**Kick-off: folding camera quadcopter**

Our customer sells toy-class drones through retail chains and reopens the price every autumn. They want a small four-rotor camera aircraft that folds for a jacket pocket or school bag, for beginners indoors and in light wind. We plan 100,000 a year. This is a cheap product: cost outranks everything but safety, and final assembly must need no soldering in the aircraft.

Targets:
- Folded by hand, with everything fitted, it fits in 160 × 100 × 90 mm.
- It weighs no more than 200 g ready to fly.
- The supply is 3.7 V nominal. Hover takes about 26 W and lasts 0.23 hours per charge.
- Full thrust is at least 1.75 times the weight.
- Beginners land badly: any one support must take ten times the aircraft's weight.
- A live 720p picture goes to a phone. The pilot can turn the camera from level to straight down in flight.
- It holds its place indoors without satellite signals.
- It senses obstacles ahead, behind and on both sides. The customer sells versions with and without this, so the owner must be able to add or remove it by hand.
- The battery is changed without tools and cannot go in upside down. It charges from the customer's micro USB lead, at 5 V and no more than 0.5 A, and charging stops outside 0 to 45 °C.
- The owner can replace a broken rotor blade with one common hand tool. The motors last 300 flights.

We have moulding, toolmaking, presswork, machining, painting, ultrasonic welding and assembly in house. Regular suppliers cover circuit boards, motors, cells, castings, turned parts, rubber, springs, screws and packaging.

## Design

**What hover asks of the rotors**

My mass target is 165 g, but a tally by groups comes nearer 180 g, so I size on 180 g, or 1.77 N. Each rotor then carries 0.44 N in hover and must reach 0.77 N for the thrust target.

Ideal hover power goes with 1/diameter. I choose 132 mm rotors, which I estimate to take 1.6 A each: 4 × 1.6 × 3.7 = 24 W. Rotors of 100 mm would need about 31 W and break the 26 W limit.

Brushed motors are cheaper to drive, but 300 flights of 0.23 hours make 69 hours, and small brushes wear out long before that. I take 1503 brushless outrunners with the blades directly on the bell. At 3,400 rpm/V a motor gives 2.8 mN·m per ampere, so 3 A gives 8.4 mN·m against the 8 needed at 8,100 rpm. That margin is thin. I expect 0.87 N of thrust there.

**Folding four large rotors into 100 mm**

A rigid 132 mm rotor on a folded front arm would reach 66 mm behind its motor and make the package 197 mm long. So each blade turns on its own shoulder screw, 5 mm from the rotor's axis, and both lie back along the arm. Spin throws them straight.

With all arms at one level, the folded front and rear arms would want the same strip beside the body. Side by side they would add at least 11 mm to each flank and pass 100 mm. I put the rear arms 26.8 mm lower, and their motors and blades fold under the head and the front arms with about 5 mm to spare. The price is an order: the front legs sweep through the place of the open rear arms, so the rear arms fold first.

The front arms swing 110° backward and the rear ones 117° forward. The aircraft stands on two 38.5 mm front legs and two feet under the tail.

**Arm hinges that hold without a lock**

Each arm ends in a ring on a moulded post, trapped between the shells. A shell screw runs up through the post, so the hinge costs no pin. The edges of the window in the body are the stops.

The rotor's reaction, up to 8 mN·m, tries to turn the arm. A moulded plastic catch under constant load would creep, so a 0.3 mm leaf of spring stainless 301 presses on a cam on the ring. Over an 18 mm span it has 26 N/mm, and 0.65 mm of net bend at the crest gives 17 N. On the cam's ramp, which rises at about 0.6, it pushes with some 10 N; with friction of 0.2 and a lever of 6.5 mm that makes 50 to 60 mN·m.

Ten times the weight on one front leg is 18 N. At the neck, 80 mm inboard, two inner ribs bring the bending stress down from about 63 to 32 MPa; ABS yields at about 40.

**Battery from the tail**

Hover for 0.23 hours at 26 W takes 6.0 Wh. One 1,800 mAh cell holds 6.7 Wh. A hatch in the belly would compete with the downward camera and the video board, so the pack slides in from the tail between walls and under a roof. Bevels of 4.3 mm on its upper edges match the tail window and refuse it upside down. A sprung tongue latches it.

Full thrust on all motors draws 12 A, and electronics bring it to 13 A. The blade contacts are rated at 2 × 7 A. The pack has its own USB charger, set to 0.4 A and stopped by the cell's thermistor.

**Camera, floor camera and obstacle pod**

The tilt servo is 13 mm long along its shaft, while a cheek beside the camera has 6.6 mm inside. A servo there would push the cheek out past the head. It goes into the camera case instead. Its shaft is held still by an axle keyed into the right cheek, so the servo turns itself and the camera. The moving part weighs about 8 g; even 10 mm off the axis that asks 0.8 mN·m against 3 rated.

A pan under the belly holds the video board and the downward flow camera for holding position. The board turns 1.3 W into heat, so it has a finned heat sink, slots below and notches in the pan's rim.

The obstacle sensors sit in a pod on the roof, with four infrared emitters and one receiver. It plugs into a four-way socket and is held by ramped clips. Its well is narrower behind, so it fits one way round.

**Pieces for 100,000 a year**

All plastic pieces are injection moulded, mostly in ABS with walls of 0.95 to 1.4 mm and 1° of draft. The outer shells, arms and legs are painted silver. Light strips are milky PC. Blades are PA6, for toughness, in two hands, because diagonal rotors turn alike and neighbours oppose.

I split pieces where that keeps tools simple. Arms are channels open below, with a screwed cover. The camera case and its bearings part at the tilt axis. One leg serves both sides. The upper shell needs a slide on each flank for the light slots, and the lower shell one sliding pin. The detent leaf is blanked and formed on a multi-slide. Thread-forming screws of 1.4 and 1.7 mm go straight into the plastic.

**Leads and plugs**

Three leads run from each motor through the hollow arm, round the hinge post and up out of the ring, with a slack loop for folding. The rear leads stay outside the battery bay. Seven plugs on leads meet the main board: four for motors and one each for nose light, tilt and video. No lead goes to the upper shell, so it lifts off freely.

**Order of assembly and service**

1. Motors, leads, covers and legs go on the arms.
2. The lower shell takes the bay roof, nose light, arms and detent leaves, then the main board with its power button.
3. The camera is closed round its servo, laid in the cradle, and screwed under the belly with the video parts.
4. The plugs go in, the upper shell comes down, and six screws from below close the body.
5. Nose mask, blades, pod and battery follow.

A blade comes off with one cross-head screw. An arm comes out once the upper shell is off and its plug is pulled.

**Check against the brief**

- Folded size: met, 143 × 89 × 80 mm over grip, blades and pod, within 160 × 100 × 90.
- Mass: about 180 g by a tally that may be 10% out, against 200 g allowed; to be weighed.
- Hover power and time: about 26 W, using 90% of the cell; no reserve to speak of, to be flown; a shortfall means shedding mass.
- Thrust: 4 × 0.87 N is 1.97 times the weight at 180 g; to be tested.
- Landing: not met yet. The front neck holds at 32 MPa and a rear foot at under 1, but the ribs that seat the hinge ring see a couple of roughly 170 N. On 4.2 mm² of upper rib that is 40 MPa, at yield. They must be widened, then tested.
- Picture: the module gives 720p; the live link to the phone is to be tested. Tilt: met, 0 to 90°.
- Holding position, light wind and sensing obstacles: to be flown. Pod fitted by hand: met, its clips bend 0.5 mm at about 3 N a side.
- Battery change and keying: met, by a finger latch and the 4.3 mm bevels. Charging: set to 0.4 A; the charger and its temperature cut-off are to be tested.
- Blade change: met, with a cross-head screwdriver. Motor life: to be tested.
- No soldering in the aircraft: met, as its boards and leads plug in.
- Safety: open. The blades are unguarded and reach 56 m/s at the tip; the harm to a hand must be worked out, and guards added if needed.
- Cost: not costed; pieces, tools and assembly must be priced before release.

Weak spots still open: the hinges are plain running fits without endwise preload, and I expect 3 to 5 mm of rocking at the end of an unloaded arm; if flight suffers, a spring washer must take it up. A full charge takes over 4.5 hours (1.8 Ah at 0.4 A), which the buyer has yet to agree. The camera's yoke hangs 11.6 mm above the floor and is the first thing to touch when the legs give way; the load on its journals must be worked out.

design.py (build123d, millimetres) builds the pieces and their assembly, and ends with product, the parts list, where each made piece names the folder of its shop programs. Its other words: bodies: what moves as one, the first standing still; joins: how the copies of a body hold; joints: a tree, each at 0 in the pose drawn; stops: copies that meet at the end of a range; cables: drawn only; order: each copy with the way it comes from, and how far; show: about six seconds of the product at work; bends: pressed aside as the other moves; limbs: a latch, tab or flap that bends as part of its piece; yearly: how many are made in a year; spec: the ratings, loads, sizes and flows of such a product; drives: what moves each axis; tools: tool points with their payload; balances: it walks, flies, swims or balances. Part 1 of 3:

FILE: design.py
"""Folding camera quadcopter. The nose points to -y;"right" is +x."""
import functools
from math import atan2, cos, degrees, hypot, radians, sin, tan

from build123d import *

CUT, KEEP = Mode.SUBTRACT, Mode.INTERSECT
SIDES = (1, -1)

# Moulding
STOUT, WALL, THIN = 1.4, 1.2, 1.1
DRAFT, RIB_DRAFT = 1.0, 0.6
PLAY = 0.15
WELD_RIDGE = 0.3  # the energy director of an ultrasonic weld, which melts into the other half

# Thread-forming screws: pilot, clearance hole, counterbore, boss
BIG_PILOT, BIG_CLEAR, BIG_SINK, BIG_BOSS = 1.35, 1.9, 3.4, 4.0
SMALL_PILOT, SMALL_CLEAR, SMALL_SINK, SMALL_BOSS = 1.1, 1.6, 2.9, 3.2

# Body: levels and plan
BELLY_Z, TAIL_SEAM_Z, CHIN_Z, HEAD_SEAM_Z, CROWN_Z = 13.4, 24.0, 41.8, 47.5, 63.0
SEAM_RAMP_Y = (-14.5, 8.0)  # where the seam of the shells drops from the head to the tail
NOSE = [(0, -86.1), (12.5, -84.8), (20, -82.6), (25.5, -79.3), (30.9, -74.6)]
FLANK = [(31.5, -56), (30.8, -32.5)]
HEAD_BACK = [(26, -28), (21.8, -22.6), (19.3, -18.2)]
NOSE_RAKE, WAIST_Y = 0.18, -12.0
SIDE_X, SIDE_TAPER, SIDE_LEAN = 20.2, 0.048, 0.06
TAIL_Y, TAIL_RAKE = 50.1, 0.13
# y, crown z, crease x and z, brow x and z, z at the flank
HOOD = [(-90, 54.1, 11.2, 54.0, 25.5, 58.1, 53.1), (-76, 56.6, 13.6, 56.2, 25.2, 59.0, 53.8), (-62, 58.9, 16.3, 58.1, 24.8, 59.7, 54.4),
        (-47, 60.8, 19.2, 59.7, 24.8, 60.0, 55.0), (-31, 61.7, 21.4, 60.0, 25.0, 59.5, 55.0), (-15, 61.3, 21.8, 59.6, 25.2, 58.9, 54.4),
        (1, 59.7, 21.8, 58.3, 25.2, 57.7, 53.2), (18, 57.3, 21.8, 56.2, 25.2, 55.7, 51.2), (35, 54.5, 21.8, 53.6, 25.2, 53.2, 48.7),
        (53, 51.0, 21.8, 50.3, 25.2, 49.9, 45.4)]
CHIN_HALF, CHIN_R = 32.4, 8.5
CAMERA_RELIEF = (17.0, -57.5, 0.9)  # half width, rear end, depth
SHOULDER = [(10, 10.6), (31.0, 27.1, 4.5), (31.0, 36.0, 4.5), (15, 48.2), (10, 48.2)]
SHOULDER_TOP = ((17.5, 34.0), (31.0, 28.5))  # x, z
SILL_X, SILL_Z = 26.0, 16.5  # of the front and of the rear windows

# Lights
MASK = [(0, 44.3), (17, 44.3), (19, 43.7), (26.5, 43.7, 3), (29.3, HEAD_SEAM_Z), (28.9, 53.5, 2), (25, 57.3, 3), (12.6, 53.8), (0, 53.8)]
MASK_SUNK, MASK_SCREW_Z, MASK_POST_Y = 0.3, 47.0, -83.1
BROW_SLOT = [(2.2, 51.8), (26.2, 51.8)]
LASH_SLOTS = [[(4.4, 47.7), (9.6, 47.7), (10.8, 49.3)], [(13.0, 47.7), (16.7, 47.7), (18.0, 49.3)], [(20, 47.8), (24, 47.8), (26, 50.2), (26.1, 51.8)]]
BROW_SLOT_W, LASH_SLOT_W = 1.5, 1.2
SPINE_Y, SPINE_W = (5.0, 43.0), 2.4
DASHES, DASH_Z, DASH_W = [(1, 13.5), (15.5, 21), (24.5, 30), (32.7, 38.2)], 43.3, 2.0
LED_BOARD, NOSE_LED_Y, NOSE_LED_Z = (40, 11, 0.8), -69.0, 49.5

# Inside the body
TUB_HALF, TUB_FRONT_Y, WELL_Y, BAY_Z, BAY_TOP_Z = 16.15, -29.0, 15.0, 22.2, 38.5
BRIDGE_Y, BRIDGE_W, BAY_HALF = (-17.0, 11.5), 5.0, 14.65
BAY_WALL_X, BAY_WALL_Y, BAY_WALL_Z = (14.2, 16.05), (BRIDGE_Y[1] + BRIDGE_W / 2, 44.5), 33.0
ROOF_HALF, ROOF_T, ROOF_END_Y, SKIRT_END_Y, SKIRT_Z, REAR_LEAD_Y = 14.3, 1.0, 46.3, 31.0, 30.0, 18.7
BOARD_X, BOARD_Y, BOARD_Z, BOARD_T = 12.5, (-28.6, 45.0), 42.0, 1.0
BRIDGE_POSTS, ROOF_POSTS = [(0, BRIDGE_Y[0]), *((s * 8.3, BRIDGE_Y[1]) for s in SIDES)], [(s * 8.3, 41.5) for s in SIDES]
BOARD_HOLES = BRIDGE_POSTS + ROOF_POSTS
MOTOR_SOCKETS, MOTOR_PITCH, MOTOR_SOCKET_W = {"front": (6.9, -19.5), "rear": (5.35, 19.5)}, 1.5, 3.7
SUPPLY_PADS = [(-3.3, -25.7), (3.3, -25.7)]
AERIAL_PAD, BAROMETER = (-5.0, 43.4), (7.0, 2.8)
# name: x, y, turn, ways
SOCKETS = {"nose light": (8.6, -25.0, 180, 2), "tilt": (9.0, -4.5, -90, 3), "video": (-9.2, -4.0, 90, 4)}
SOCKET_W, SOCKET_H, PLUG_H = 2.9, 4.3, 6.3  # JST SH, top entry
NOSE_SCREW, PAN_SCREW = (22.0, -54.0), (10.0, 3.0)
CHEEK_WAY, CHEEK_WAY_HALF, PAN_WAY = (-22.1, -62.6), (2.2, 3.2), (0, -43.0)  # the camera's 5.5 mm tail and the servo's plug pass it
CAMERA_LEAD_WAY = [(-21.6, -60.5), (-19.2, -57.6), (-17.2, -54.3), (-8.0, -52.5), (-3.5, -46.0)]
BUTTON_Y, BUTTON_D, BUTTON_TRAVEL, BUTTON_GRIP, BUTTON_PRESS = -2.0, 5.9, 0.2, 3.0, 0.05
BUTTON_FLANGE, BUTTON_GUIDE_Z = (4.0, 55.4, 56.5), 56.9  # radius, underside, top
SWITCH_BODY, SWITCH_H, PLUNGER_D = (4.5, 4.5, 3.0), 12.0, 2.5
FOOT = (9.6, 16.0, 34.4, 41.0)  # x and y spans
VENT_X, VENT_Y, VENT_W = (-6, -3, 0, 3, 6), (21.0, 43.0), 1.4

# Arms, drawn with the hinge at the origin, along +x, folding toward +y
ARMS = {"front": dict(hinge=(22.0, -39.0), z=39.8, angle=-26.0, fold=110, length=84.5, motor=0.0, inner=4.5, outer=-6.5, neck=65.0, strip=30.0),
        "rear": dict(hinge=(24.8, 31.8), z=13.0, angle=28.5, fold=117, length=81.5, motor=-6.2, inner=0.3, outer=-10.7, neck=58.0, strip=8.0)}
NECK_Z, ARM_EDGE_Z, RIDGE_Z, RIDGE_IN = (4.0, 10.7), 11.9, 13.1, 3.0
NOTCH, NOTCH_H, STEP = (43.3, 21.5), 5.0, (65.3, 61.0)  # back from the motor
HUB_R, POST_D, SLEEVE_R, HINGE_PLAY, END_FLOAT = 6.0, 5.2, 3.8, 0.2, 0.1
SEAT_RIBS, ROOF_RIBS = {"front": (125, 235), "rear": (55, 125, 235, 305)}, (0, 50)  # thrust ribs under and over the ring, in degrees from the open arm
NECK_RIBS, NECK_RIB_T = (-2.7, 0.7), 1.4  # in the front arms, which carry the legs
CAM_LIFT, CAM_RAMP = 0.45, 8  # height, and degrees from a stop to the crest
POST_GRIP = 6.3  # of the screw up the post
CRANK = (6.0, 240)  # the rear root's corner, and the angle at which it meets the ring
PIP, PIP_D = (8.0, -5.0), 2.4
LEAD_WAY_ANGLE, LEAD_WAY_R, RING_RIBS = 195, 4.4, (0, 45, 95, 145)
CUP_R, CUP_H, SEAT_Z, CAP_T = 9.3, 9.9, 6.3, 1.3
LEAD_LANE, LEAD_Z, LEAD_PITCH, SLEEVE_BACK = 1.9, 6.9, 0.7, (44.0, 34.0)  # from the outer face, lowest lead
COVER_SCREWS, COVER_Z = (49.0, 17.5), (NOTCH_H, NOTCH_H + WALL)
SKIRT_R, SKIRT_H, CUP_SCREW_Z = 8.1, 3.7, SEAT_Z - 2 * THIN
LEG_X, LEG_TOP, LEG_TIP = 4.65, (3.65, -5.2, 4.6, 2.0), (2.45, -4.8, 1.6, 1.6)  # half length, y from, y to, corner radius
LEG_L, REAR_FOOT_H, SPIGOT_H = ARMS["front"]["z"] - CAP_T, 2.7, 5.0
SPRING_L, SPRING_H, SPRING_T, SPRING_SPAN, SPRING_TIP_R, SPRING_SLOT = 20.0, 7.4, 0.3, 18.0, 5.7, 1.0
SPRING_BEND, SPRING_BEND_R, SPRING_FLANK = 45, 1.2, 0.75  # of its nose
SPRING_NOSE = (2 * SPRING_BEND_R + SPRING_T) * (1 - cos(radians(SPRING_BEND))) + SPRING_FLANK * sin(radians(SPRING_BEND))

# Motors (1503 outrunners) and blades; heights as on the arm
BELL_D, BELL_Z, STATOR_D, STATOR_Z = 18.2, (10.3, 15.2, 16.8), 15.0, (10.7, 13.5)
SHAFT_D, BASE_T, BASE_PCD, BASE_HOLES, PIVOT_R = 1.5, 2.2, 11.0, (0, 120, 240), 5.0
BOSS_D, BOSS_H, SHOULDER_D, SHOULDER_L, BLADE_PLAY = 5.6, 4.9, 2.2, 3.7, 0.2
# radius from the pivot, leading edge y and z, trailing edge y and z, thickness
BLADE = [(0.5, 2.4, 3.6, -2.4, 2.1, 1.6), (4, 4.0, 4.1, -3.3, 1.8, 1.4), (8, 5.8, 5.0, -4.5, 1.0, 1.2), (13, 6.9, 5.7, -5.7, 0.0, 1.1),
         (20, 7.5, 5.6, -6.6, -0.3, 1.0), (28, 7.8, 5.0, -6.5, 0.0, 0.95), (36, 7.9, 4.5, -5.9, 0.5, 0.9), (44, 7.6, 4.2, -4.5, 1.2, 0.85),
         (51, 7.1, 4.2, -2.6, 2.0, 0.8), (57, 6.5, 4.4, -0.5, 3.0, 0.75), (62.5, 5.8, 4.6, 1.9, 3.9, 0.7)]
BLADE_L, BLADE_EDGE, CAMBER = 60.6, 0.6, 0.04
BLADE_SWING = (-134.4, 126.6)  # back and forward, until it meets its neighbour
# arm, side, angle of the bell, swing of its blades, way of turning
# Diagonal rotors must turn alike for their torques to cancel, so the rear left one is given the hand of the front right
ROTORS = {"front right": ("front", 1, 62.7, 0, -1), "front left": ("front", -1, 116.3, -9, 1), "rear right": ("rear", 1, 120.8, -1, 1), "rear left": ("rear", -1, 57.8, 4, -1)}

# Camera
TILT_Y, TILT_Z, LENS_Z, CASE_Z = -68.0, 27.5, 30.4, 30.1
CASE, CASE_FRONT_Y, CASE_BACK_Y = (9.4, 10.9, 13.3), -79.5, -60.5  # flat, half height, half width
BEZEL, BEZEL_FLOOR, BEZEL_Y, BEZEL_STEPS = (7.8, 7.2, 9.6), (5.3, 3.5, 5.9), (-78.5, -75.1), 8
YOKE = [(17.7, TILT_Z), (17.7, 17.7, 2), (11.7, 11.6, 2)]
YOKE_IN = [(10.2, 14.3, 1.5), (14.5, 18.9, 1.5), (14.5, TILT_Z)]
YOKE_HALF, YOKE_BOSS_R, YOKE_BOSS_FRONT = 4.3, 5.8, 7.4
SLEEVE_D, JOURNAL_D, JOURNAL_X, TRUNNION_BORE = 10.0, 8.4, 20.9, 6.4
LUG_R, LUG_HALF, LUG_T = 5.5, 1.5, 1.0  # the tilt's stop, in the left cheek
CASE_SCREWS = [(-8.2, 35.2), (5.5, 22.1)]
MODULE, MODULE_Y = 8.0, (BEZEL_Y[1] + THIN, -71.3)
SERVO_X, SERVO_T, SERVO_Z, TILT_SHAFT = (-4.5, 8.5), 6.2, (24.4, 37.9), (2.4, 3.0)  # 1.7 g servo; the side and length of its square shaft
AXLE_D, AXLE_HEAD, AXLE_X = 4.8, 4.0, (8.7, 21.4, 24.2)
CHEEK_X, CHEEK_BEVEL, CHEEK_Y, CHEEK_FOOT_Z = (18.5, 27.3), 2.3, (-75.3, -58.0), (17.5, 13.0)
CHEEK_SCREW, CHEEK_SCREW_Z = (23.6, -72.5), 29.8
GUSSET, GUSSET_Z = [(18.9, -58.7), (20.5, -58.7), (17.9, -49.2), (16.3, -49.2)], 31.0
PAN_HALF, PAN_Y, PAN_TOP_Z = 17.1, (-50.5, -2.0), BAY_Z - WALL
VIDEO_BOARD, VIDEO_AT, VIDEO_HOLES, FLOW_Y = (26, 34, 0.8), (0, -31.0, 18.0), [(-10, -14), (10, 14)], 6.0
VIDEO_CHIP, SINK = (-8.0, 1.8), (14.0, 10.0)  # y on the board and height; side and height of its heat sink
PAN_VENT_Y, PAN_OUTLETS, PAN_OUTLET_Z = (-44.0, -18.0), (-45.5, -41.5, -37.5, -33.5), 36.0

# Obstacle pod: y, half width, half height, top of the middle strip
POD_Y, POD_Z = -24.4, 71.5
POD_FRONT, POD_MID, POD_REAR = (-46.3, 13.7, 5.55, 76.95), (POD_Y, 14.7, 6.6, 77.35), (-12.0, 12.8, 5.1, 76.5)
PORT_D, PORT_X, DOME_D = 5.2, 15.6, 5.2
HEADER_L, HEADER_SOCKET_L = 8.0, 8.6  # bodies of a standard 4-way pin header and socket at 2.0 mm pitch
HEADER_WAY = (1.5, HEADER_SOCKET_L / 2 + 0.2)  # half sizes of their way through the well's floor and the pod's neck
NECK, WELL_Z, BARB, BARB_Z = (6.0, HEADER_WAY[1] + THIN), 55.2, 0.5, 57.0
NECK_PLATES = {-1: 3.9, 1: 2.9}  # half widths in front and behind
POD_BOARD, POD_BOARD_AT = (18, 28, 0.8), (0, -28.5, 67.6)
HEADER_PINS, RECEIVER_PINS, POD_LEAD_IN = (-3, -1, 1, 3), (-1.5, 0, 1.5), 0.6

# Battery
PACK_HALF, PACK_Y, PACK_Z, PACK_WALL = 14.1, (-24.2, 50.8), (22.3, 28.8, 38.2), 0.95
PACK_BEVEL, PACK_LEAD_IN, GRIP_END_Y = 4.3, 1.5, 57.0  # the bevels on its lid key it
LATCH_HALF, LATCH_T, LATCH_ROOT_Y, HOOK_Y, HOOK_H = 5.5, 1.8, 34.5, 46.6, 1.0
CELL, CELL_Y = (25.6, 57.0, 11.5), 20.8
CHARGE_BOARD, CHARGE_AT, USB_Y = (25.4, 13.3, 0.8), (0, -15.55, 24.5), -16.5  # it stands clear of the tray's floor by its soldered lead ends
CELL_PADS, THERMISTOR_PAD, CHARGE_LAMP = [(-10.4, -15.5), (-10.4, -11.5)], (-6.6, -10.6), (8.4, -10.4)
PARTITION_Y, PACK_VENT_X, PACK_VENT_Y = (-8.8, -7.85), (-6, -3, 0, 3), (-19.5, -11.5)
CONTACT_X, CONTACT_Z = (-3.75, -1.25, 1.25, 3.75), 27.0


# Outlines and drafted bodies. "axis" is the direction of draw; an outline lies in (x, y), (x, z) or (y, z).
def spot(a, b, h, axis="z"):
    return Vector({"z": (a, b, h), "y": (a, h, b), "x": (h, a, b)}[axis])


def polar(r, angle, x=0.0, y=0.0):
    return x + r * cos(radians(angle)), y + r * sin(radians(angle))


def rect(a0, a1, b0, b1, r=0):
    return [(a0, b0, r), (a1, b0, r), (a1, b1, r), (a0, b1, r)]


def square(a, b, half_a, half_b, r=0):
    return rect(a - half_a, a + half_a, b - half_b, b + half_b, r)


def flip(points, side):
    return [(side * p[0], *p[1:]) for p in points]


def both(half):
    """A whole outline from its right half."""
    return [p for p in half if p[0]] + flip([p for p in half if p[0]], -1)[::-1]


def inset(points, by):
    """The outline moved inward; corner radii follow."""
    flat = [Vector(p[0], p[1]) for p in points]
    turn = 1 if sum(a.cross(b).Z for a, b in zip(flat, flat[1:] + flat[:1])) > 0 else -1
    out = []
    for k, p in enumerate(points):
        a, b = (flat[k] - flat[k - 1]).normalized(), (flat[(k + 1) % len(flat)] - flat[k]).normalized()
        q = flat[k] + Vector(-a.Y - b.Y, a.X + b.X) * (turn * by / (1 + a.dot(b)))
        r = p[2] if len(p) > 2 else 0
        out.append((q.X, q.Y, r and max(r - by * turn * (1 if a.cross(b).Z > 0 else -1), 0.15)))
    return out


def outline(points, h=0.0, axis="z"):
    """A closed wire through (a, b) or (a, b, corner radius)."""
    at, corners = [spot(p[0], p[1], h, axis) for p in points], []
    for k, p in enumerate(points):
        a, b = (at[k - 1] - at[k]).normalized(), (at[(k + 1) % len(at)] - at[k]).normalized()
        if len(p) > 2 and p[2]:
            half = radians(a.get_angle(b)) / 2
            corners.append([at[k] + a * (p[2] / tan(half)), at[k] + (a + b).normalized() * (p[2] / sin(half) - p[2]), at[k] + b * (p[2] / tan(half))])
        else:
            corners.append([at[k]])
    edges = []
    for c, d in zip(corners, corners[1:] + corners[:1]):
        if len(c) > 1:
            edges.append(Edge.make_three_point_arc(*c))
        edges.append(Edge.make_line(c[-1], d[0]))
    return Wire(edges)


def prism(points, h0, h1, draft=DRAFT, axis="z"):
    """Has the outline at h0 and narrows toward h1 (widens, if the draft is negative)."""
    if not draft:
        return Solid.extrude(Face(outline(points, h0, axis)), spot(0, 0, h1 - h0, axis))
    return Solid.make_loft([outline(points, h0, axis), outline(inset(points, abs(h1 - h0) * tan(radians(draft))), h1, axis)], True)


def block(x0, x1, y0, y1, z0, z1):
    return Solid.make_box(abs(x1 - x0), abs(y1 - y0), abs(z1 - z0), Plane((min(x0, x1), min(y0, y1), min(z0, z1))))


def peg(a, b, h0, h1, d, draft=RIB_DRAFT, axis="z"):
    """A round boss or core pin, d across at h0."""
    at, length = Plane(spot(a, b, h0, axis), z_dir=spot(0, 0, h1 - h0, axis)), abs(h1 - h0)
    return Solid.make_cone(d / 2, d / 2 - length * tan(radians(draft)), length, at) if draft else Solid.make_cylinder(d / 2, length, at)


def pilot(a, b, h0, h1, d, axis="z"):
    """The hole for a thread-forming screw, with its lead-in."""
    return peg(a, b, h0, h1, d, 0, axis) + peg(a, b, h0, h0 + (0.25 if h1 > h0 else -0.25), d + 0.45, 45, axis)


def stroke(path, width):
    """The outline of a slot with round ends along a bent line."""
    at, left, right = [Vector(*p) for p in path], [], []
    for k, p in enumerate(at):
        a = (p - at[k - 1]).normalized() if k else (at[1] - p).normalized()
        b = (at[k + 1] - p).normalized() if k < len(at) - 1 else a
        end = (k == len(at) - 1) - (k == 0)
        p, n = p + a * (end * width / 2), Vector(-a.Y - b.Y, a.X + b.X) * (width / 2 / (1 + a.dot(b)))
        left.append(((p + n).X, (p + n).Y, 0.45 * width * abs(end)))
        right.append(((p - n).X, (p - n).Y, 0.45 * width * abs(end)))
    return right + left[::-1]


# The skin of the body
def side_x(y, z):
    return SIDE_X - SIDE_TAPER * y - SIDE_LEAN * z


def plan(z, wall=0.0, lower=False):
    """The body's outline at height z; lower: the head alone, drafted downward."""
    rise = z - HEAD_SEAM_Z
    lean = abs(rise) * tan(radians(DRAFT)) if lower else rise * tan(radians(DRAFT))
    tail = TAIL_Y - TAIL_RAKE * (z - TAIL_SEAM_Z)
    half = [(x - lean * x / NOSE[-1][0], y + (lean if lower else NOSE_RAKE * rise)) for x, y in NOSE] + [(x - lean, y) for x, y in FLANK]
    half += [(x - lean - (not lower) * rise * SIDE_LEAN * k / 4, y - lean) for k, (x, y) in enumerate(HEAD_BACK)]
    half += [(side_x(WAIST_Y, HEAD_SEAM_Z) - lean, WAIST_Y - lean)] if lower else [(side_x(y, z), y) for y in (WAIST_Y, tail)]
    right = [Vector(x, y, z) for x, y, _ in inset(half + flip(half[:0:-1], -1), wall)[:len(half)]]
    left = [Vector(-p.X, p.Y, z) for p in right]
    waist = lambda p: Edge.make_spline(p[6:11], [(1.2 * (p[7] - p[6]) - 0.2 * (p[8] - p[7])).normalized(), Vector(-SIDE_TAPER if p[6].X > 0 else SIDE_TAPER, 1, 0).normalized()])
    edges = [Edge.make_spline(left[4:0:-1] + right[:5]), Edge.make_three_point_arc(*right[4:7]), waist(right)]
    edges += [Edge.make_line(a, b) for a, b in zip(right[10:] + left[:9:-1], right[11:] + left[:9:-1])]
    return Wire(edges + [waist(left).reversed(), Edge.make_three_point_arc(*left[6:3:-1])])


@functools.cache
def hood(wall=0.0):
    """All that lies under the top surface: a crown between two creases, and a brow on each side."""
    sections = []
    for y, crown, kx, kz, bx, bz, fz in HOOD:
        brow = [(kx, kz - wall), ((kx + bx) / 2, (kz + bz) / 2 + 0.12 - wall), (bx - 0.2 * wall, bz - wall), (28.6 - 0.65 * wall, 0.64 * bz + 0.36 * fz - 0.75 * wall),
                (31 - 0.85 * wall, fz - 0.5 * wall), (33 - 0.85 * wall, fz - 3.6 - 0.5 * wall)]
        right, left = ([Vector(s * x, y, z) for x, z in brow] for s in SIDES)
        foot = [right[-1], Vector(right[-1].X, y, 15), Vector(left[-1].X, y, 15), left[-1]]
        steps = list(range(len(brow)))
        sections.append(Wire([Edge.make_three_point_arc(left[0], Vector(0, y, crown - wall), right[0]), Edge.make_spline(right, parameters=steps),
                              *(Edge.make_line(a, b) for a, b in zip(foot, foot[1:])), Edge.make_spline(left[::-1], parameters=steps)]))
    return Solid.make_loft(sections)


@functools.cache
def walls(wall=0.0):
    return Solid.make_loft([plan(z, wall) for z in (TAIL_SEAM_Z - 2 - wall, CROWN_Z)], True)


def shoulder_z(x):
    (x0, z0), (x1, z1) = SHOULDER_TOP
    return z0 + (z1 - z0) * (x - x0) / (x1 - x0)


@functools.cache
def upper_body(wall=0.0):
    """The upper shell as a solid; with wall, the room in it."""
    with BuildPart() as part:
        add(walls(wall))
        add(hood(wall), mode=KEEP)
        if not wall:
            rim = part.edges().filter_by(lambda e: 50 < min((e @ 0).Z, (e @ 1).Z) and not (e.center().Y < -33 and abs(e.center().X) < 18 and e.length > 50))
            fillet(rim, 0.6)
        for s in SIDES:
            with BuildPart() as shoulder:
                add(prism(flip(inset(SHOULDER, wall), s), TAIL_SEAM_Z - 1 - wall, 40))
                add(prism(flip([(5, 45), (5, shoulder_z(5) - 1.08 * wall), (35, shoulder_z(35) - 1.08 * wall), (35, 45)], s), 0, 60, 0, "y"), mode=CUT)
                if not wall:
                    fillet(shoulder.faces().sort_by(Axis.Z)[-1].edges().filter_by(lambda e: abs(e.center().X) > 17), 1.3)
        if not wall:
            fillet(part.edges().filter_by(lambda e: 16 < abs(e.center().X) < 19 and TAIL_SEAM_Z < e.center().Z < 35.5 and 10 < e.center().Y < 40), 1.5)
    return part.part


def under_seam(lap=0.0):
    """All that lies below the seam of the two shells."""
    (y0, y1), far = SEAM_RAMP_Y, 120
    return prism([(-far, -30), (far, -30), (far, TAIL_SEAM_Z), (y1 + lap, TAIL_SEAM_Z), (y0 + lap, HEAD_SEAM_Z), (-far, HEAD_SEAM_Z)], -far, far, 0, "x")


def chin(wall=0.0):
    """The lower half of the head; with wall, the room in it."""
    half, back, depth = CAMERA_RELIEF
    body = Solid.make_loft([plan(z, wall, True) for z in (CHIN_Z - 1, HEAD_SEAM_Z)], True)
    body &= prism(inset([(-CHIN_HALF, CHIN_Z, CHIN_R), (CHIN_HALF, CHIN_Z, CHIN_R), (CHIN_HALF, 70), (-CHIN_HALF, 70)], wall), -95, 0, 0, "y")
    return body - prism(inset(rect(-half - 2, half + 2, -100, back + 2), -wall / 2), CHIN_Z - 1 + wall, CHIN_Z + depth + wall, 45)


def tub(wall=0.0):
    return prism(inset(rect(-TUB_HALF, TUB_HALF, TUB_FRONT_Y + 0.5, TAIL_Y - 0.2, 1.5), wall), BELLY_Z + wall, HEAD_SEAM_Z + wall, -DRAFT)


def lower_shoulder(side, wall=0.0):
    return prism(flip(inset(SHOULDER, wall + 0.02), side), TAIL_SEAM_Z + wall / 4, BELLY_Z + wall)


def belly_recess(grow=0.0):
    """Where the camera pan lies."""
    half = TUB_HALF - STOUT + grow
    return prism(rect(-half, half, -40, WELL_Y + grow), BELLY_Z - 0.1, PAN_TOP_Z + grow) + prism(rect(-25, 25, -41, PAN_Y[1] + 0.2 + grow), BELLY_Z - 0.1, PAN_TOP_Z + grow)


def bay_gate(y):
    """The way for the battery under a bridge; it is cored through the floor."""
    return prism(square(0, y, BAY_HALF, BRIDGE_W / 2 + 0.1), PAN_TOP_Z - 0.1, BAY_TOP_Z)


def nose_window(play=0.0):
    return prism(inset(both(MASK), play), -92, -71, 0, "y")


def bay_section(half, top, foot, play):
    """An outline round the pack, with the play at its bevels."""
    knee = PACK_HALF - PACK_BEVEL + PACK_Z[2] + play / cos(radians(45))
    return [(half + (knee - half - foot) * tan(radians(DRAFT)), foot), (half, knee - half), (knee - top, top)]


def tail_window():
    """Its bevelled corners refuse a pack that is upside down."""
    return prism(both([(ROOF_HALF, BAY_Z), *bay_section(ROOF_HALF, BAY_TOP_Z - 0.05, TAIL_SEAM_Z, 0.25)]), 45.5, 60, 0, "y")


def hand(kind, side):
    """1 if this arm is as drawn, -1 if it is its mirror image."""
    return side if kind == "front" else -side


def arm_angle(kind, side):
    return ARMS[kind]["angle"] if side > 0 else 180 - ARMS[kind]["angle"]


def on_arm(kind, side, x, y, z=0.0, folded=0.0):
    """Where a point of an arm lies in the product."""
    a, h = ARMS[kind], hand(kind, side)
    return (*polar(hypot(x, y), arm_angle(kind, side) + h * (folded + degrees(atan2(y, x))), side * a["hinge"][0], a["hinge"][1]), a["z"] + z)


def arm_window(kind, side):
    """The opening in which an arm swings; its two edges are the arm's stops."""
    a = ARMS[kind]
    if kind == "front":
        opened = [(0, a["outer"]), (16, a["outer"]), (24, 0), (20, 16)]
        levels = [(CHIN_Z + WALL, 0.0), (HEAD_SEAM_Z, 0.08), (a["z"] + NECK_Z[1] + 0.3, 0.0)]
    else:
        (x0, y0), (x1, y1) = polar(HUB_R, CRANK[1]), (CRANK[0], a["outer"])
        opened = [(x0, y0), (2 * x1 - x0, 2 * y1 - y0), (24, 0), (14, 18)]
        levels = [(SILL_Z, 0.0), (TAIL_SEAM_Z + 1, 0.14)]
    points = [on_arm(kind, side, x, y)[:2] for x, y in opened] + [on_arm(kind, side, x, a["inner"], 0, a["fold"])[:2] for x in (24, 0)]
    window = Solid.make_loft([outline(inset(points, 0.03 - grow), z) for z, grow in levels], True)
    if kind == "front":  # the sill ends before the chin's round thins it
        window += prism(inset(points, 0.03), levels[0][0], CHIN_Z - 0.5) & prism(flip(rect(SILL_X, 60, -70, 0), side), CHIN_Z - 0.5, HEAD_SEAM_Z, -DRAFT)
    return window


def hinges():
    """Kind, side, x and y of each hinge, and the height at which its post ends."""
    return [(kind, s, s * a["hinge"][0], a["hinge"][1], a["z"] + NECK_Z[1] + END_FLOAT / 2) for kind, a in ARMS.items() for s in SIDES]


def thrust_rib(kind, side, angle, reach, z0, z1, draft):
    """A rib over or under the ring of an arm. The rotor's lift seats the ring on two below and one above, so that it neither rocks nor rolls."""
    at = [polar(hypot(x, y), angle + degrees(atan2(y, x))) for x, y, _ in rect(0, reach, -0.75, 0.75)]
    return prism([on_arm(kind, side, x, y)[:2] for x, y in at], z0, z1, draft)


def spring_x(kind):
    """The face of a detent spring that looks at the ring."""
    return ARMS[kind]["hinge"][0] - SPRING_TIP_R - SPRING_NOSE


def spring_z(kind):
    return ARMS[kind]["z"] + NECK_Z[1] - SPRING_H - 0.1


def side_place(side):
    """On the inner face of a flank: x along it, z outward."""
    out, y = Vector(side, SIDE_TAPER, SIDE_LEAN).normalized(), 20
    return Plane(Vector(side * side_x(y, DASH_Z), y, DASH_Z) - out * WALL, x_dir=(-side * SIDE_TAPER, 1, 0), z_dir=out).location * Pos(-y, 0, 0)


def well_outline(grow=0.0):
    """Narrow behind, so that the pod goes in only one way round."""
    wide, deep = NECK
    return inset(both([(wide, POD_Y - deep), (wide, POD_Y + deep - 1.8), (NECK_PLATES[1], POD_Y + deep - 1.8), (NECK_PLATES[1], POD_Y + deep)]), -PLAY - grow)


def pod_well():
    mouth = WELL_Z + 5.6
    return prism(well_outline(), WELL_Z, CROWN_Z, -RIB_DRAFT) + prism(well_outline(), mouth, mouth + 2 * POD_LEAD_IN, -45)


def dash_slots(side):
    return [prism(stroke([(a + 1, DASH_Z), (b - 1, DASH_Z)], DASH_W), side * 13.5, side * 20, 0, "x") for a, b in DASHES]


def button_hole():
    return peg(0, BUTTON_Y, BUTTON_GUIDE_Z + 0.45, CROWN_Z, BUTTON_D + 0.35, -RIB_DRAFT)


def make_upper_shell():
    with BuildPart() as part:
        add(upper_body())
        add(upper_body(WALL), mode=CUT)
        add(under_seam(), mode=CUT)
        add([nose_window(), tail_window(), *(arm_window("front", s) for s in SIDES)], mode=CUT)
        # Bosses and ribs under the roof
        with BuildPart() as inside:
            for kind, s, x, y, z in hinges():
                add(peg(x, y, z, CROWN_Z, BIG_BOSS, -RIB_DRAFT))
                add([prism(square(x, y, a, b), z, CROWN_Z, -RIB_DRAFT) for a, b in ((SLEEVE_R - 0.6, 0.55), (0.55, SLEEVE_R - 0.6))])
                add([thrust_rib(kind, s, angle, HUB_R - 0.5, z, CROWN_Z, -RIB_DRAFT) for angle in ROOF_RIBS])
                add(prism(square(s * spring_x(kind), y + SPRING_L / 2 - 0.7, 1.1, 0.6), z + 0.15, z + 12, -RIB_DRAFT))
            add([peg(s * NOSE_SCREW[0], NOSE_SCREW[1], CHIN_Z + WALL, CROWN_Z, BIG_BOSS - 0.3, -RIB_DRAFT) for s in SIDES])
            add(prism(square(0, POD_Y, NECK[0] - 1.8, NECK[1] + PLAY + 1.3), WELL_Z - WALL, CROWN_Z, -DRAFT))
            add(prism(well_outline(1.25), BARB_Z, CROWN_Z, -DRAFT))
            add(peg(0, BUTTON_Y, BUTTON_GUIDE_Z, CROWN_Z, BUTTON_D + 2.4, -DRAFT))
            add(upper_body(WALL / 2), mode=KEEP)
        add([pilot(x, y, z, z + 4.8, BIG_PILOT) for _, _, x, y, z in hinges()], mode=CUT)
        add([pilot(s * NOSE_SCREW[0], NOSE_SCREW[1], CHIN_Z + WALL, 48.8, BIG_PILOT) for s in SIDES], mode=CUT)
        # Well for the pod; the slot for its socket and the hole for the button, each with a lead-in from below
        add([pod_well(), prism(square(0, POD_Y, *HEADER_WAY), 50, WELL_Z + 1, 0), prism(square(0, POD_Y, *HEADER_WAY), WELL_Z - WALL + 0.6, WELL_Z - WALL, -45)], mode=CUT)
        add([button_hole(), peg(0, BUTTON_Y, BUTTON_GUIDE_Z + 0.45, BUTTON_GUIDE_Z, BUTTON_D + 0.35, -45)], mode=CUT)
        # Spine strip, and the dashes in their fading groove
        add(prism(stroke([(0, SPINE_Y[0] + 1.2), (0, SPINE_Y[1] - 1.2)], SPINE_W), 50, CROWN_Z, 0), mode=CUT)
        for s in SIDES:
            add(dash_slots(s), mode=CUT)
            add(prism(stroke([(-23, 0), (-1.8, 0)], 3.6), 0, 2, -20).moved(side_place(s) * Pos(41.5, 0, WALL - 0.2) * Rot(0, 0.45, 0)), mode=CUT)
    return part.part


def post_sink(x, y, top):
    return peg(x, y, top - 12, top - POST_GRIP, BIG_SINK + 0.2)


def foot(side, wall=0.0):
    return prism(flip(inset(rect(FOOT[0], FOOT[1] - 0.4 * wall, *FOOT[2:], 1), wall), side), BELLY_Z + 0.5 + 2 * wall, wall, 1.7)


def make_lower_shell():
    floor = CHIN_Z + WALL
    with BuildPart() as part:
        add(chin() & under_seam())
        add(tub() & under_seam(1.5))
        add([*(lower_shoulder(s) for s in SIDES), *(foot(s) for s in SIDES)])
        add(belly_recess(), mode=CUT)
        add([chin(WALL), *(room - belly_recess(WALL) for room in (tub(STOUT), *(lower_shoulder(s, STOUT) for s in SIDES)))], mode=CUT)
        add([nose_window(), tail_window(), *(foot(s, STOUT) for s in SIDES), *(arm_window(kind, s) for kind in ARMS for s in SIDES)], mode=CUT)
        # Hinge posts with the shell screws up their middle, and the pockets of the detent springs
        for kind, s, x, y, top in hinges():
            base, seat, back = floor if kind == "front" else BELLY_Z + STOUT, ARMS[kind]["z"] + NECK_Z[0] - END_FLOAT / 2, spring_x(kind) - SPRING_T
            add([peg(x, y, base - 0.3, seat, 2 * SLEEVE_R), peg(x, y, seat, top - 0.3, POST_D + 0.1), peg(x, y, top - 0.3, top, POST_D - 0.05, 30)])
            add([thrust_rib(kind, s, angle, HUB_R - 0.1, base - 0.3, seat, RIB_DRAFT) for angle in SEAT_RIBS[kind]])
            add([post_sink(x, y, top), peg(x, y, top - 12, top, BIG_CLEAR, 0)], mode=CUT)
            for e in SIDES:
                ends, slot = (y + e * SPRING_SPAN / 2, y + e * (SPRING_L / 2 + 1.3)), flip(rect(back, back + SPRING_SLOT, y, y + e * (SPRING_L / 2 + 0.1)), s)
                add(prism(flip(rect(back - 1.4 if kind == "front" else BAY_WALL_X[1] - 0.5, back + SPRING_SLOT + 1.2, *ends), s), base - 0.3, top + 0.1, RIB_DRAFT))
                add([prism(slot, spring_z(kind), top + 0.1, -RIB_DRAFT), prism(slot, top - 0.3, top + 0.1, -45) & block(-40, 40, *ends, base, top + 1)], mode=CUT)
        # Battery bay: two bridges that carry the main board, rails, and the slot for the plug
        for y, half in zip(BRIDGE_Y, (16.2, 15.9)):
            add(prism(square(0, y, half, BRIDGE_W / 2), PAN_TOP_Z, BAY_TOP_Z + WALL))
            add(bay_gate(y), mode=CUT)
        add([peg(x, y, BAY_TOP_Z + 0.5, BOARD_Z, SMALL_BOSS + 0.2) for x, y in BRIDGE_POSTS])
        add([pilot(x, y, BOARD_Z, BAY_TOP_Z - 0.5, SMALL_PILOT) for x, y in BRIDGE_POSTS], mode=CUT)
        for s in SIDES:
            add(prism(square(s * 9.5, 32.5, 0.75, 16.8), BELLY_Z + 0.5, BAY_Z, RIB_DRAFT))
            add(prism(flip([(6.2, -26.5), (8.7, -26.5), (8.7, -28), (10, -28), (10, -25.1), (6.2, -25.1)], s), BAY_Z - 0.3, 30.2, RIB_DRAFT))
            add(prism([(-26.6, 29.2), (-25.7, 30.3), (-26.6, 30.3)], s * 6, s * 8.75, 0, "x"), mode=CUT)
        # Side walls that guide the pack and keep the rear motors' leads out of its way, with the seats and ears for the bay's roof
        for s in SIDES:
            add(prism(flip(rect(*BAY_WALL_X, BAY_WALL_Y[0] + 0.1, BAY_WALL_Y[1]), s), BELLY_Z + 0.5, BAY_WALL_Z, RIB_DRAFT) - belly_recess(0.1))
            seat = lambda out: prism(flip(rect(BAY_WALL_X[0] - 1, out, BAY_WALL_Y[0], SKIRT_END_Y + 0.1), s), SKIRT_Z, BAY_WALL_Z + 1, -DRAFT)
            add(seat(BAY_WALL_X[1] + 0.1), mode=CUT)
            add(prism(square(s * (BAY_WALL_X[1] - 0.2), 23.6, 1.1, 1), BELLY_Z + 0.5, SKIRT_Z + 1.5, RIB_DRAFT) - seat(ROOF_HALF + ROOF_T + 0.15))
        # Ledge on which the main board's front edge lies
        add(prism(rect(-BOARD_X - 1.5, BOARD_X + 1.5, BOARD_Y[0] - 1.5, BOARD_Y[0] + 0.2), CHIN_Z + 0.2, BOARD_Z - WALL))
        add(prism(rect(-BOARD_X - 0.2, BOARD_X + 0.2, BOARD_Y[0] - 0.2, BOARD_Y[0] + 2), BOARD_Z, floor + 0.1, -DRAFT), mode=CUT)
        add([prism(stroke([(x, VENT_Y[0]), (x, VENT_Y[1])], VENT_W), BELLY_Z - 1, BELLY_Z + 2, 0) for x in VENT_X], mode=CUT)
        # Head: post and backing ribs for the mask, slots for the LED board, ribs that locate the upper shell, cable ways
        add(prism(rect(-2, 2, MASK_POST_Y, MASK_POST_Y + 5.8), floor + 0.3, MASK_SCREW_Z + 2))
        add(pilot(0, MASK_SCREW_Z, MASK_POST_Y, MASK_POST_Y + 4.8, SMALL_PILOT, "y"), mode=CUT)
        for s in SIDES:
            add(prism(flip(rect(20.3, 21.8, -85, -77), s), floor - 0.3, 45.9, RIB_DRAFT) & walls(MASK_SUNK + THIN + 0.1))
            add(prism(flip(rect(LED_BOARD[0] / 2 - 1, LED_BOARD[0] / 2 + 1.3, NOSE_LED_Y - 2, NOSE_LED_Y + 1.2), s), floor - 0.3, 51, RIB_DRAFT))
            add(prism(flip([(27, 43.4), (28, 43.4), (30.5, 46), (30.5, HEAD_SEAM_Z - 0.05), (30, HEAD_SEAM_Z - 0.05), (29.8, 49), (28.4, 49)], s), -63.7, -62.4, 0, "y"))
            add(peg(s * NOSE_SCREW[0], NOSE_SCREW[1], floor - 0.3, floor + 1.5, BIG_BOSS + 1.9))
            add([peg(s * NOSE_SCREW[0], NOSE_SCREW[1], floor, floor + 2, BIG_BOSS - 0.1, -3), peg(s * NOSE_SCREW[0], NOSE_SCREW[1], 40, floor, BIG_CLEAR, 0)], mode=CUT)
            add(peg(s * PAN_SCREW[0], PAN_SCREW[1], PAN_TOP_Z + 0.3, BELLY_Z + 2.8, BIG_BOSS))
            add(pilot(s * PAN_SCREW[0], PAN_SCREW[1], BELLY_Z + 2.8, PAN_TOP_Z + 0.1, BIG_PILOT), mode=CUT)
        add(prism(square(0, NOSE_LED_Y - LED_BOARD[2] / 2, LED_BOARD[0] / 2 + 0.1, 0.5), NOSE_LED_Z - LED_BOARD[1] / 2, 52, -RIB_DRAFT), mode=CUT)
        add([prism(way, 40, floor + 1, 0) for way in (square(*CHEEK_WAY, *CHEEK_WAY_HALF, 0.6), square(*PAN_WAY, 6, 4, 1.5), stroke(CAMERA_LEAD_WAY, 1.8))], mode=CUT)
    return part.part


def roof_section(wall=0.0):
    """The inside of the bay's roof; with wall, that much further out."""
    return prism(both(bay_section(ROOF_HALF + wall, BAY_TOP_Z + wall, SKIRT_Z, 0.28 + wall)), BAY_WALL_Y[0] - 10, ROOF_END_Y + 10, 0, "y")


def roof_mouth(wall=0.0):
    """The flare at the roof's rear end."""
    return Solid.make_loft([outline(both(bay_section(ROOF_HALF + by, BAY_TOP_Z + by, SKIRT_Z, 0.28 + by)), y, "y") for y, by in ((ROOF_END_Y - 1.5, wall - 0.05), (ROOF_END_Y, wall + 0.35))], True)


def roof_relief():
    """Behind its skirts the roof ends above the bay's walls."""
    return prism(rect(-40, 40, SKIRT_END_Y - 0.2, ROOF_END_Y + 20), SKIRT_Z, BAY_WALL_Z + 2.9)


def make_bay_roof():
    """It leads the pack from the tail to the first bridge, shuts the rear motors' leads out of the bay, and carries the rear of the main board."""
    top, wing = BAY_TOP_Z + ROOF_T, ROOF_HALF - 0.7
    with BuildPart() as part:
        add([roof_section(ROOF_T), roof_mouth(ROOF_T)])
        add(prism(both([(20, BAY_WALL_Y[0] + 0.1), (20, SKIRT_END_Y), (wing, SKIRT_END_Y), (wing, ROOF_END_Y)]), SKIRT_Z, BOARD_Z), mode=KEEP)
        add(roof_relief(), mode=CUT)
        add([peg(x, y, BAY_TOP_Z, BOARD_Z, SMALL_BOSS + 0.2) for x, y in ROOF_POSTS])
        # A pair of ribs on each slope holds three leads side by side
        add([prism(flip(rect(10, ROOF_HALF, REAR_LEAD_Y + e * 1.15, REAR_LEAD_Y + e * 2.25), s), BAY_WALL_Z + 1, top - 0.2, RIB_DRAFT) for s in SIDES for e in SIDES])
        add([roof_section(), *(pilot(x, y, BOARD_Z, BAY_TOP_Z - 0.5, SMALL_PILOT) for x, y in ROOF_POSTS)], mode=CUT)
        # Lead-in for the pack, and room for the latch's hook
        add(roof_mouth(), mode=CUT)
        add(prism(rect(-LATCH_HALF - 0.4, LATCH_HALF + 0.4, HOOK_Y - 3.5, ROOF_END_Y + 2, 0.5), BAY_TOP_Z - 1, top + 1, -DRAFT), mode=CUT)
    return part.part


def nose_layer(front, back):
    """A layer of the nose between two depths under the skin."""
    return walls(front) - walls(back)


def light_slots(play=0.0):
    return [prism(flip(stroke(path, w - play), s), -92, -72, 0, "y") for s in SIDES for path, w in [(BROW_SLOT, BROW_SLOT_W), *((p, LASH_SLOT_W) for p in LASH_SLOTS)]]


def make_nose_mask():
    with BuildPart() as part:
        add(nose_window(0.12) & block(-40, 40, -92, -72, 40, 60))
        add(nose_layer(MASK_SUNK, MASK_SUNK + THIN), mode=KEEP)
        add(light_slots(), mode=CUT)
        add(peg(0, MASK_SCREW_Z, -87, MASK_POST_Y, 5.1, DRAFT, "y") & walls(MASK_SUNK + 0.5))
        add([peg(0, MASK_SCREW_Z, -87, MASK_POST_Y - THIN, SMALL_SINK + 0.2, DRAFT, "y"), peg(0, MASK_SCREW_Z, -87, MASK_POST_Y, SMALL_CLEAR, 0, "y")], mode=CUT)
    return part.part


def make_nose_diffuser():
    with BuildPart() as part:
        add(light_slots(0.2))
        add(nose_layer(MASK_SUNK + 0.05, MASK_SUNK + THIN + 0.6), mode=KEEP)
        add(nose_layer(MASK_SUNK + THIN + 0.03, MASK_SUNK + 2 * THIN) & prism(rect(-28.1, 28.1, 46.2, 53.3, 1), -92, -70, 0, "y"))
        add(prism(square(0, MASK_SCREW_Z - 1, 2.7, 3.7, 2), -92, -70, 0, "y"), mode=CUT)
    return part.part

def make_spine_diffuser():
    with BuildPart() as part:
        add(prism(stroke([(0, SPINE_Y[0] + 1.2), (0, SPINE_Y[1] - 1.2)], SPINE_W - 0.2), 45, CROWN_Z, 0) & hood(0.02))
        add(prism(rect(-1.8, 1.8, SPINE_Y[0] - 1, SPINE_Y[1] + 1, 0.5), 45, CROWN_Z, 0) & hood(WALL + 0.03))  # flange
        add(hood(WALL + THIN), mode=CUT)
    return part.part


def make_flank_diffuser():
    with BuildPart() as part:
        add(prism(rect(DASHES[0][0] - 1.2, DASHES[-1][1] + 1.2, -2, 2, 0.8), -0.02, -THIN))  # flange
        add([prism(stroke([(a + 1.05, 0), (b - 0.95, 0)], DASH_W - 0.25), -0.1, 0.95, 2) for a, b in DASHES])
    return part.part


def make_power_button():
    """A cap that is pressed onto the switch's plunger, so it stays with the main board when the upper shell is off."""
    seat, (rim, low, high), bore, top = BOARD_Z + BOARD_T + SWITCH_H, BUTTON_FLANGE, (PLUNGER_D - BUTTON_PRESS) / 2, 60.4
    mouth = seat - BUTTON_GRIP
    with BuildPart() as part:
        with BuildSketch(Plane.XZ):
            Polygon((0, top - THIN), (0.9, top - THIN), (0.95, seat), (bore, seat), (bore, mouth + 0.3), (bore + 0.3, mouth), (2.3, mouth), (2.36, low), (rim, low), (rim, high), (BUTTON_D / 2, high),
                    (BUTTON_D / 2 - 0.06, top - 0.4), (BUTTON_D / 2 - 0.5, top), (0, top), align=None)
        revolve(axis=Axis.Z)
    return part.part


def make_detent_spring():
    """A flat leaf with a round nose in its middle, as it is when free."""
    r, run = SPRING_BEND_R + SPRING_T / 2, SPRING_NOSE / tan(radians(SPRING_BEND))
    tip = r * (1 / cos(radians(SPRING_BEND)) - 1)
    foot = run + tip / tan(radians(SPRING_BEND))
    with BuildPart() as part:
        with BuildSketch():
            with BuildLine():
                middle = FilletPolyline((0, -SPRING_L / 2), (0, -foot), (SPRING_NOSE + tip, 0), (0, foot), (0, SPRING_L / 2), radius=r, mode=Mode.PRIVATE)
                add(middle.translate((-SPRING_T / 2, 0, 0)))
            trace(line_width=SPRING_T)
        extrude(amount=SPRING_H / 2, both=True)
    return part.part


# Arms
def arm_plan(kind, wall=0.0):
    """The arm seen from above, without its ring and cup."""
    a = ARMS[kind]
    root = [(0, a["inner"]), *([(-2, 0.5 - HUB_R), (5, a["outer"], 8)] if kind == "front" else [polar(HUB_R, CRANK[1]), (CRANK[0], a["outer"], 3)])]
    return inset([*root, (a["length"] - 5, a["outer"]), (a["length"] - 5, a["inner"])], wall)


def arm_underside(kind):
    """All that lies under the arm's lower edge."""
    end, neck = ARMS[kind]["length"], ARMS[kind]["length"] - ARMS[kind]["neck"]
    line = [(-12, NECK_Z[0]), (neck, NECK_Z[0], 1.5), (neck + NECK_Z[0], 0, 1.5), (end - NOTCH[0], 0), (end - NOTCH[0] + 0.3, NOTCH_H, 1.5),
            (end - NOTCH[1] - 0.3, NOTCH_H, 1.5), (end - NOTCH[1], 0), (end + 12, 0), (end + 12, -8), (-12, -8)]
    return prism(line, -20, 20, 0, "y")


def arm_step(kind, by=0.0):
    """All that lies over the neck and the slanted step; by moves the step toward the motor."""
    a = ARMS[kind]
    top_view = lambda x: [(-12, a["outer"] - 1), (a["length"] - STEP[0] - 0.4 + x, a["outer"] - 1), (a["length"] - STEP[1] + 0.4 + x, a["inner"] + 1), (-12, 12)]
    return Solid.make_loft([outline(top_view(by / 2), NECK_Z[1] - by), outline(top_view(2.6 + 1.4 * by), 14)], True)


def bell_relief(kind, by=0.0):
    return peg(ARMS[kind]["length"], ARMS[kind]["motor"], CUP_H - by, 15, 2 * CUP_R + 0.5 + 1.2 * by, -35)


def arm_channel(kind):
    """The room for the motor's leads, from the cup to the ring."""
    a = ARMS[kind]
    end, inner, outer = a["length"], a["inner"], a["outer"]
    roof = block(-10, end - 11.5, -20, 20, -1, NECK_Z[1] - THIN) + block(end - 12, end, -20, 20, -1, CUP_H - THIN)
    ridge = [(outer, 0), (inner, 0), (inner, NECK_Z[1] - 1.45), (inner - RIDGE_IN - 0.3, RIDGE_Z - 1.15), (outer, ARM_EDGE_Z - THIN)]
    roof += prism(ridge, end - STEP[0], end - 8, 0, "x") - arm_step(kind, WALL) - bell_relief(kind, WALL)
    return (prism(arm_plan(kind, THIN), -0.5, RIDGE_Z) + peg(0, 0, -0.5, RIDGE_Z, 2 * (HUB_R - 0.9), DRAFT)) & roof


def cam_angles(kind):
    """Where the detent spring's nose lies on the ring: arm folded, arm open."""
    opened = 180 + abs(ARMS[kind]["angle"])
    return opened - ARMS[kind]["fold"], opened


@functools.cache
def arm(kind):
    a = ARMS[kind]
    end, motor, inner, outer, middle = a["length"], a["motor"], a["inner"], a["outer"], (a["inner"] + a["outer"]) / 2
    first, last = cam_angles(kind)
    ring = HUB_R + NECK_Z[0] * tan(radians(DRAFT))
    with BuildPart() as part:
        with BuildSketch() as top_view:
            add(Face(outline(arm_plan(kind))))
            Circle(ring)
            with Locations((end, motor)):
                Circle(CUP_R)
            fillet(top_view.vertices().filter_by(lambda v: end - 12 < v.X < end or 3 < v.X < 7 and abs(v.Y - inner) < 0.01), 3)
            # At either stop the spring bears on a ramp of this cam
            with BuildLine():
                land = ThreePointArc(*(polar(ring + CAM_LIFT, t) for t in (first + CAM_RAMP, (first + last) / 2, last - CAM_RAMP)))
                Polyline(land @ 1, polar(ring - 0.2, last + 0.5), (0, 0), polar(ring - 0.2, first - 0.5), land @ 0)
            make_face()
        extrude(amount=RIDGE_Z + 0.2, taper=DRAFT)
        # Ridged roof, the slanted step down to the neck, the relief round the bell, and the lower edge
        add(prism([(outer - 1, ARM_EDGE_Z - 0.15), (inner - RIDGE_IN, RIDGE_Z), (inner + 1, NECK_Z[1] - 0.8), (inner + 1, 15), (outer - 1, 15)], end - STEP[0] - 1, end, 0, "x"), mode=CUT)
        add([arm_step(kind), bell_relief(kind), arm_underside(kind)], mode=CUT)
        fillet(part.edges().filter_by(Axis.X, tolerance=0.1).filter_by(lambda e: e.length > 40 and e.center().Z > CUP_H), 0.5)
        # Lead-in on the ring for the detent spring's nose
        add(prism([(HUB_R - 0.75, NECK_Z[1]), (HUB_R + 0.75, NECK_Z[1] - 3.5), (HUB_R + 0.75, NECK_Z[1])], -4, 4, 0, "y").rotate(Axis.Z, last), mode=CUT)
        add(arm_channel(kind), mode=CUT)
        # Ribbed sleeve on the hinge post, and the leads' way up out of the ring
        add(peg(0, 0, NECK_Z[0], NECK_Z[1] - 0.5, 2 * SLEEVE_R, -RIB_DRAFT))
        add([prism(rect(3, 7.6 if t == 0 else 5.6, -0.65, 0.65), NECK_Z[0], NECK_Z[1] - 0.5, -RIB_DRAFT).rotate(Axis.Z, t) for t in RING_RIBS if t or kind == "rear"])
        if kind == "front":
            add([prism(rect(1.5, a["strip"] - 0.5, y - NECK_RIB_T / 2, y + NECK_RIB_T / 2), NECK_Z[0], RIDGE_Z, -RIB_DRAFT) & arm_channel(kind) for y in NECK_RIBS])
        add([peg(0, 0, NECK_Z[0], NECK_Z[1], POST_D + HINGE_PLAY + 0.1), peg(0, 0, NECK_Z[0], NECK_Z[0] + 0.3, POST_D + 0.8, 45)], mode=CUT)
        add(prism([polar(r, LEAD_WAY_ANGLE + t) for r, ts in ((3.98, (-30, -10, 10, 30)), (4.95, (30, 15, 0, -15, -30))) for t in ts], NECK_Z[1] - 2, NECK_Z[1] + 1, 0), mode=CUT)
        # Motor seat: three M1.6 on an 11 mm circle
        add([peg(end, motor, CUP_H, SEAT_Z, 2 * (CUP_R - THIN - 0.1), DRAFT), peg(end, motor, 0, SEAT_Z - THIN, 2 * (CUP_R - THIN), DRAFT)], mode=CUT)
        add([peg(end, motor, 0, CUP_H, 5.2, 0), *(peg(*polar(BASE_PCD / 2, t, end, motor), 0, CUP_H, 1.8, 0) for t in BASE_HOLES)], mode=CUT)
        for back in COVER_SCREWS:
            add(peg(end - back, middle, COVER_Z[1], ARM_EDGE_Z + 0.2, SMALL_BOSS, -RIB_DRAFT))
            add(pilot(end - back, middle, COVER_Z[1], COVER_Z[1] + 5, SMALL_PILOT), mode=CUT)
        if kind == "rear":
            with Locations((*PIP, NECK_Z[1] - 0.35)):
                Sphere(PIP_D / 2, arc_size1=0)
    return part.part


def leg_taper(length, wall=0.0):
    """The leg from its top at z = 0 down; with wall, the room in it."""
    def section(depth):
        half, y0, y1, r = (a + (b - a) * depth / LEG_L for a, b in zip(LEG_TOP, LEG_TIP))
        return outline(inset(rect(-half, half, y0, y1, r), wall), -depth)

    return Solid.make_loft([section(0), section(length)], True)


def cover_strip(kind):
    root, end, (low, high) = ARMS[kind]["strip"], ARMS[kind]["length"], COVER_Z
    return [(root, low), (end - 14, low, 0.6), (end - 9.7, 0, 0.6), (end - 6.5, 0), (end - 6.5, WALL), (end - 9.2, WALL, 0.4), (end - 13.5, high, 1.2), (root, high)]


def cup_screws(kind):
    """Two of a motor's three screws also hold the cover, and with it the leg."""
    return [polar(BASE_PCD / 2, t, ARMS[kind]["length"], ARMS[kind]["motor"]) for t in BASE_HOLES[1:]]


def cup_sink(x, y):
    return peg(x, y, CUP_SCREW_Z, -CAP_T, 3.35, -RIB_DRAFT)


@functools.cache
def arm_cover(kind):
    a = ARMS[kind]
    end, motor, middle = a["length"], a["motor"], (a["inner"] + a["outer"]) / 2
    with BuildPart() as part:
        with Locations((end, motor, -CAP_T)):
            Cylinder(CUP_R - 0.05, CAP_T, align=(Align.CENTER, Align.CENTER, Align.MIN))
        fillet(part.edges().sort_by(Axis.Z)[0], 0.9)
        # Strip that closes the channel
        add(prism(cover_strip(kind), a["outer"] + THIN + 0.25, a["inner"] - THIN - 0.25, 0, "y"))
        add([peg(end - back, middle, *COVER_Z, SMALL_CLEAR, 0) for back in COVER_SCREWS], mode=CUT)
        # Skirt in the cup, ribs over the leg, and bosses up to the motor's seat
        with BuildPart():
            add(peg(end, motor, 0, SKIRT_H, 2 * SKIRT_R, DRAFT))
            add([peg(end, motor, 0, SKIRT_H, 2 * (SKIRT_R - WALL), -DRAFT), block(end - 10, end - 3, motor - 10, motor + 10, 0, SKIRT_H)], mode=CUT)
            add([prism(square(end + 2.5, motor + s * 3.5, 5, WALL / 2), 0, SKIRT_H, RIB_DRAFT) for s in SIDES])
            add([peg(x, y, 0, SEAT_Z - THIN, 5.8) for x, y in cup_screws(kind)])
            add(peg(end, motor, 0, SEAT_Z, 2 * SKIRT_R, DRAFT), mode=KEEP)
        add([hole for x, y in cup_screws(kind) for hole in (cup_sink(x, y), peg(x, y, 0, SEAT_Z, 1.8, 0))], mode=CUT)
        if kind == "front":
            # Spigot for the leg
            add(leg_taper(SPIGOT_H, WALL + 0.1).translate((end + LEG_X, 0, -CAP_T)))
            add(leg_taper(SPIGOT_H, 2 * WALL + 0.2).translate((end + LEG_X, 0, 0)), mode=CUT)
        else:
            stub = square(end + LEG_X, motor, 3.3, 4, 2)
            add(prism(stub, -CAP_T + 0.5, -CAP_T - REAR_FOOT_H, 3))
            add(prism(inset(stub, THIN), 0, -CAP_T - REAR_FOOT_H + THIN, 3), mode=CUT)
    return part.part


def mirrored(piece):
    with BuildPart() as part:
        add(piece)
        mirror(about=Plane.XZ, mode=Mode.REPLACE)
    return part.part


def make_front_arm_right():
    return arm("front")


def make_front_arm_left():
    return mirrored(arm("front"))


def make_rear_arm_left():
    return arm("rear")


def make_rear_arm_right():
    return mirrored(arm("rear"))


def make_front_cover_right():
    return arm_cover("front")


def make_front_cover_left():
    return mirrored(arm_cover("front"))


def make_rear_cover_left():
    return arm_cover("rear")


def make_rear_cover_right():
    return mirrored(arm_cover("rear"))


def leg_slit():
    """The slit under the cup, in which a blade parts the leg from its spigot."""
    return prism(rect(-6, 6, -2.8, 2.2), 0, -0.6, 3)


def make_leg():
    """Turned half round, it serves the other side."""
    with BuildPart() as part:
        add(leg_taper(LEG_L))
        fillet(part.faces().sort_by(Axis.Z)[0].edges(), 0.7)
        add(leg_taper(LEG_L - 2.5, WALL), mode=CUT)
        add(leg_slit(), mode=CUT)
    return part.part


# Blades
def blade_line(row, lift=0.0, belly=0.0):
    """Leading edge, middle and trailing edge of the camber line, raised by lift (and by belly in the middle)."""
    x, ly, lz, ty, tz, _ = row
    lead, trail = Vector(x, ly, lz + lift), Vector(x, ty, tz + lift)
    return lead, (lead + trail) / 2 + Vector(0, 0, CAMBER * (lead - trail).length + belly), trail


def make_blade_a():
    """Turns against the clock, seen from above."""
    sections = []
    for row in BLADE:
        tilt = hypot(1, (row[2] - row[4]) / (row[1] - row[3]))
        top, under = (blade_line(row, s * tilt * BLADE_EDGE / 2, s * tilt * (row[5] - BLADE_EDGE) / 2) for s in SIDES)
        sections.append(Wire([Edge.make_three_point_arc(*top), Edge.make_line(top[2], under[2]), Edge.make_three_point_arc(*under[::-1]), Edge.make_line(under[0], top[0])]))
    with BuildPart() as part:
        add(Solid.make_loft(sections))
        add(prism([(0, -20), (BLADE_L - 3, -20), (BLADE_L - 3, -1.2), (BLADE_L, 1.6, 2), (BLADE_L + 0.3, 20), (0, 20)], -3, 9, 0), mode=KEEP)
        add([peg(0, 0, BOSS_H / 2, z, BOSS_D) for z in (0, BOSS_H)])
        add([peg(0, 0, 0, BOSS_H, SHOULDER_D + BLADE_PLAY, 0), peg(0, 0, SHOULDER_L - BLADE_PLAY, 8, 4.0, -DRAFT)], mode=CUT)
    return part.part


def make_blade_b():
    return mirrored(make_blade_a())


# Camera
def barrel(size, y, z=CASE_Z, by=0.0):
    flat, high, wide = size[0] - 0.6 * by, size[1] - by, size[2] - by
    p = lambda x, h: Vector(x, y, z + h)
    return Wire([Edge.make_line(p(-flat, high), p(flat, high)), Edge.make_three_point_arc(p(flat, high), p(wide, 0), p(flat, -high)),
                 Edge.make_line(p(flat, -high), p(-flat, -high)), Edge.make_three_point_arc(p(-flat, -high), p(-wide, 0), p(-flat, high))])


def yoke_boss(way, wall=0.0):
    reach = YOKE_BOSS_FRONT if way < 0 else YOKE_BOSS_R + 0.3
    half = YOKE_BOSS_R - wall
    points = [(-half, TILT_Y), (half, TILT_Y), (half - 0.1, TILT_Y + way * (reach - wall), half - 0.3), (0.1 - half, TILT_Y + way * (reach - wall), half - 0.3)]
    low, high = YOKE[-1][1] + wall, CASE_Z - CASE[1] + 0.8 + wall
    return prism(points, low - 1, high, 0) & prism(rect(-9, 9, low, 30), TILT_Y, TILT_Y + 9 * way, DRAFT, "y")
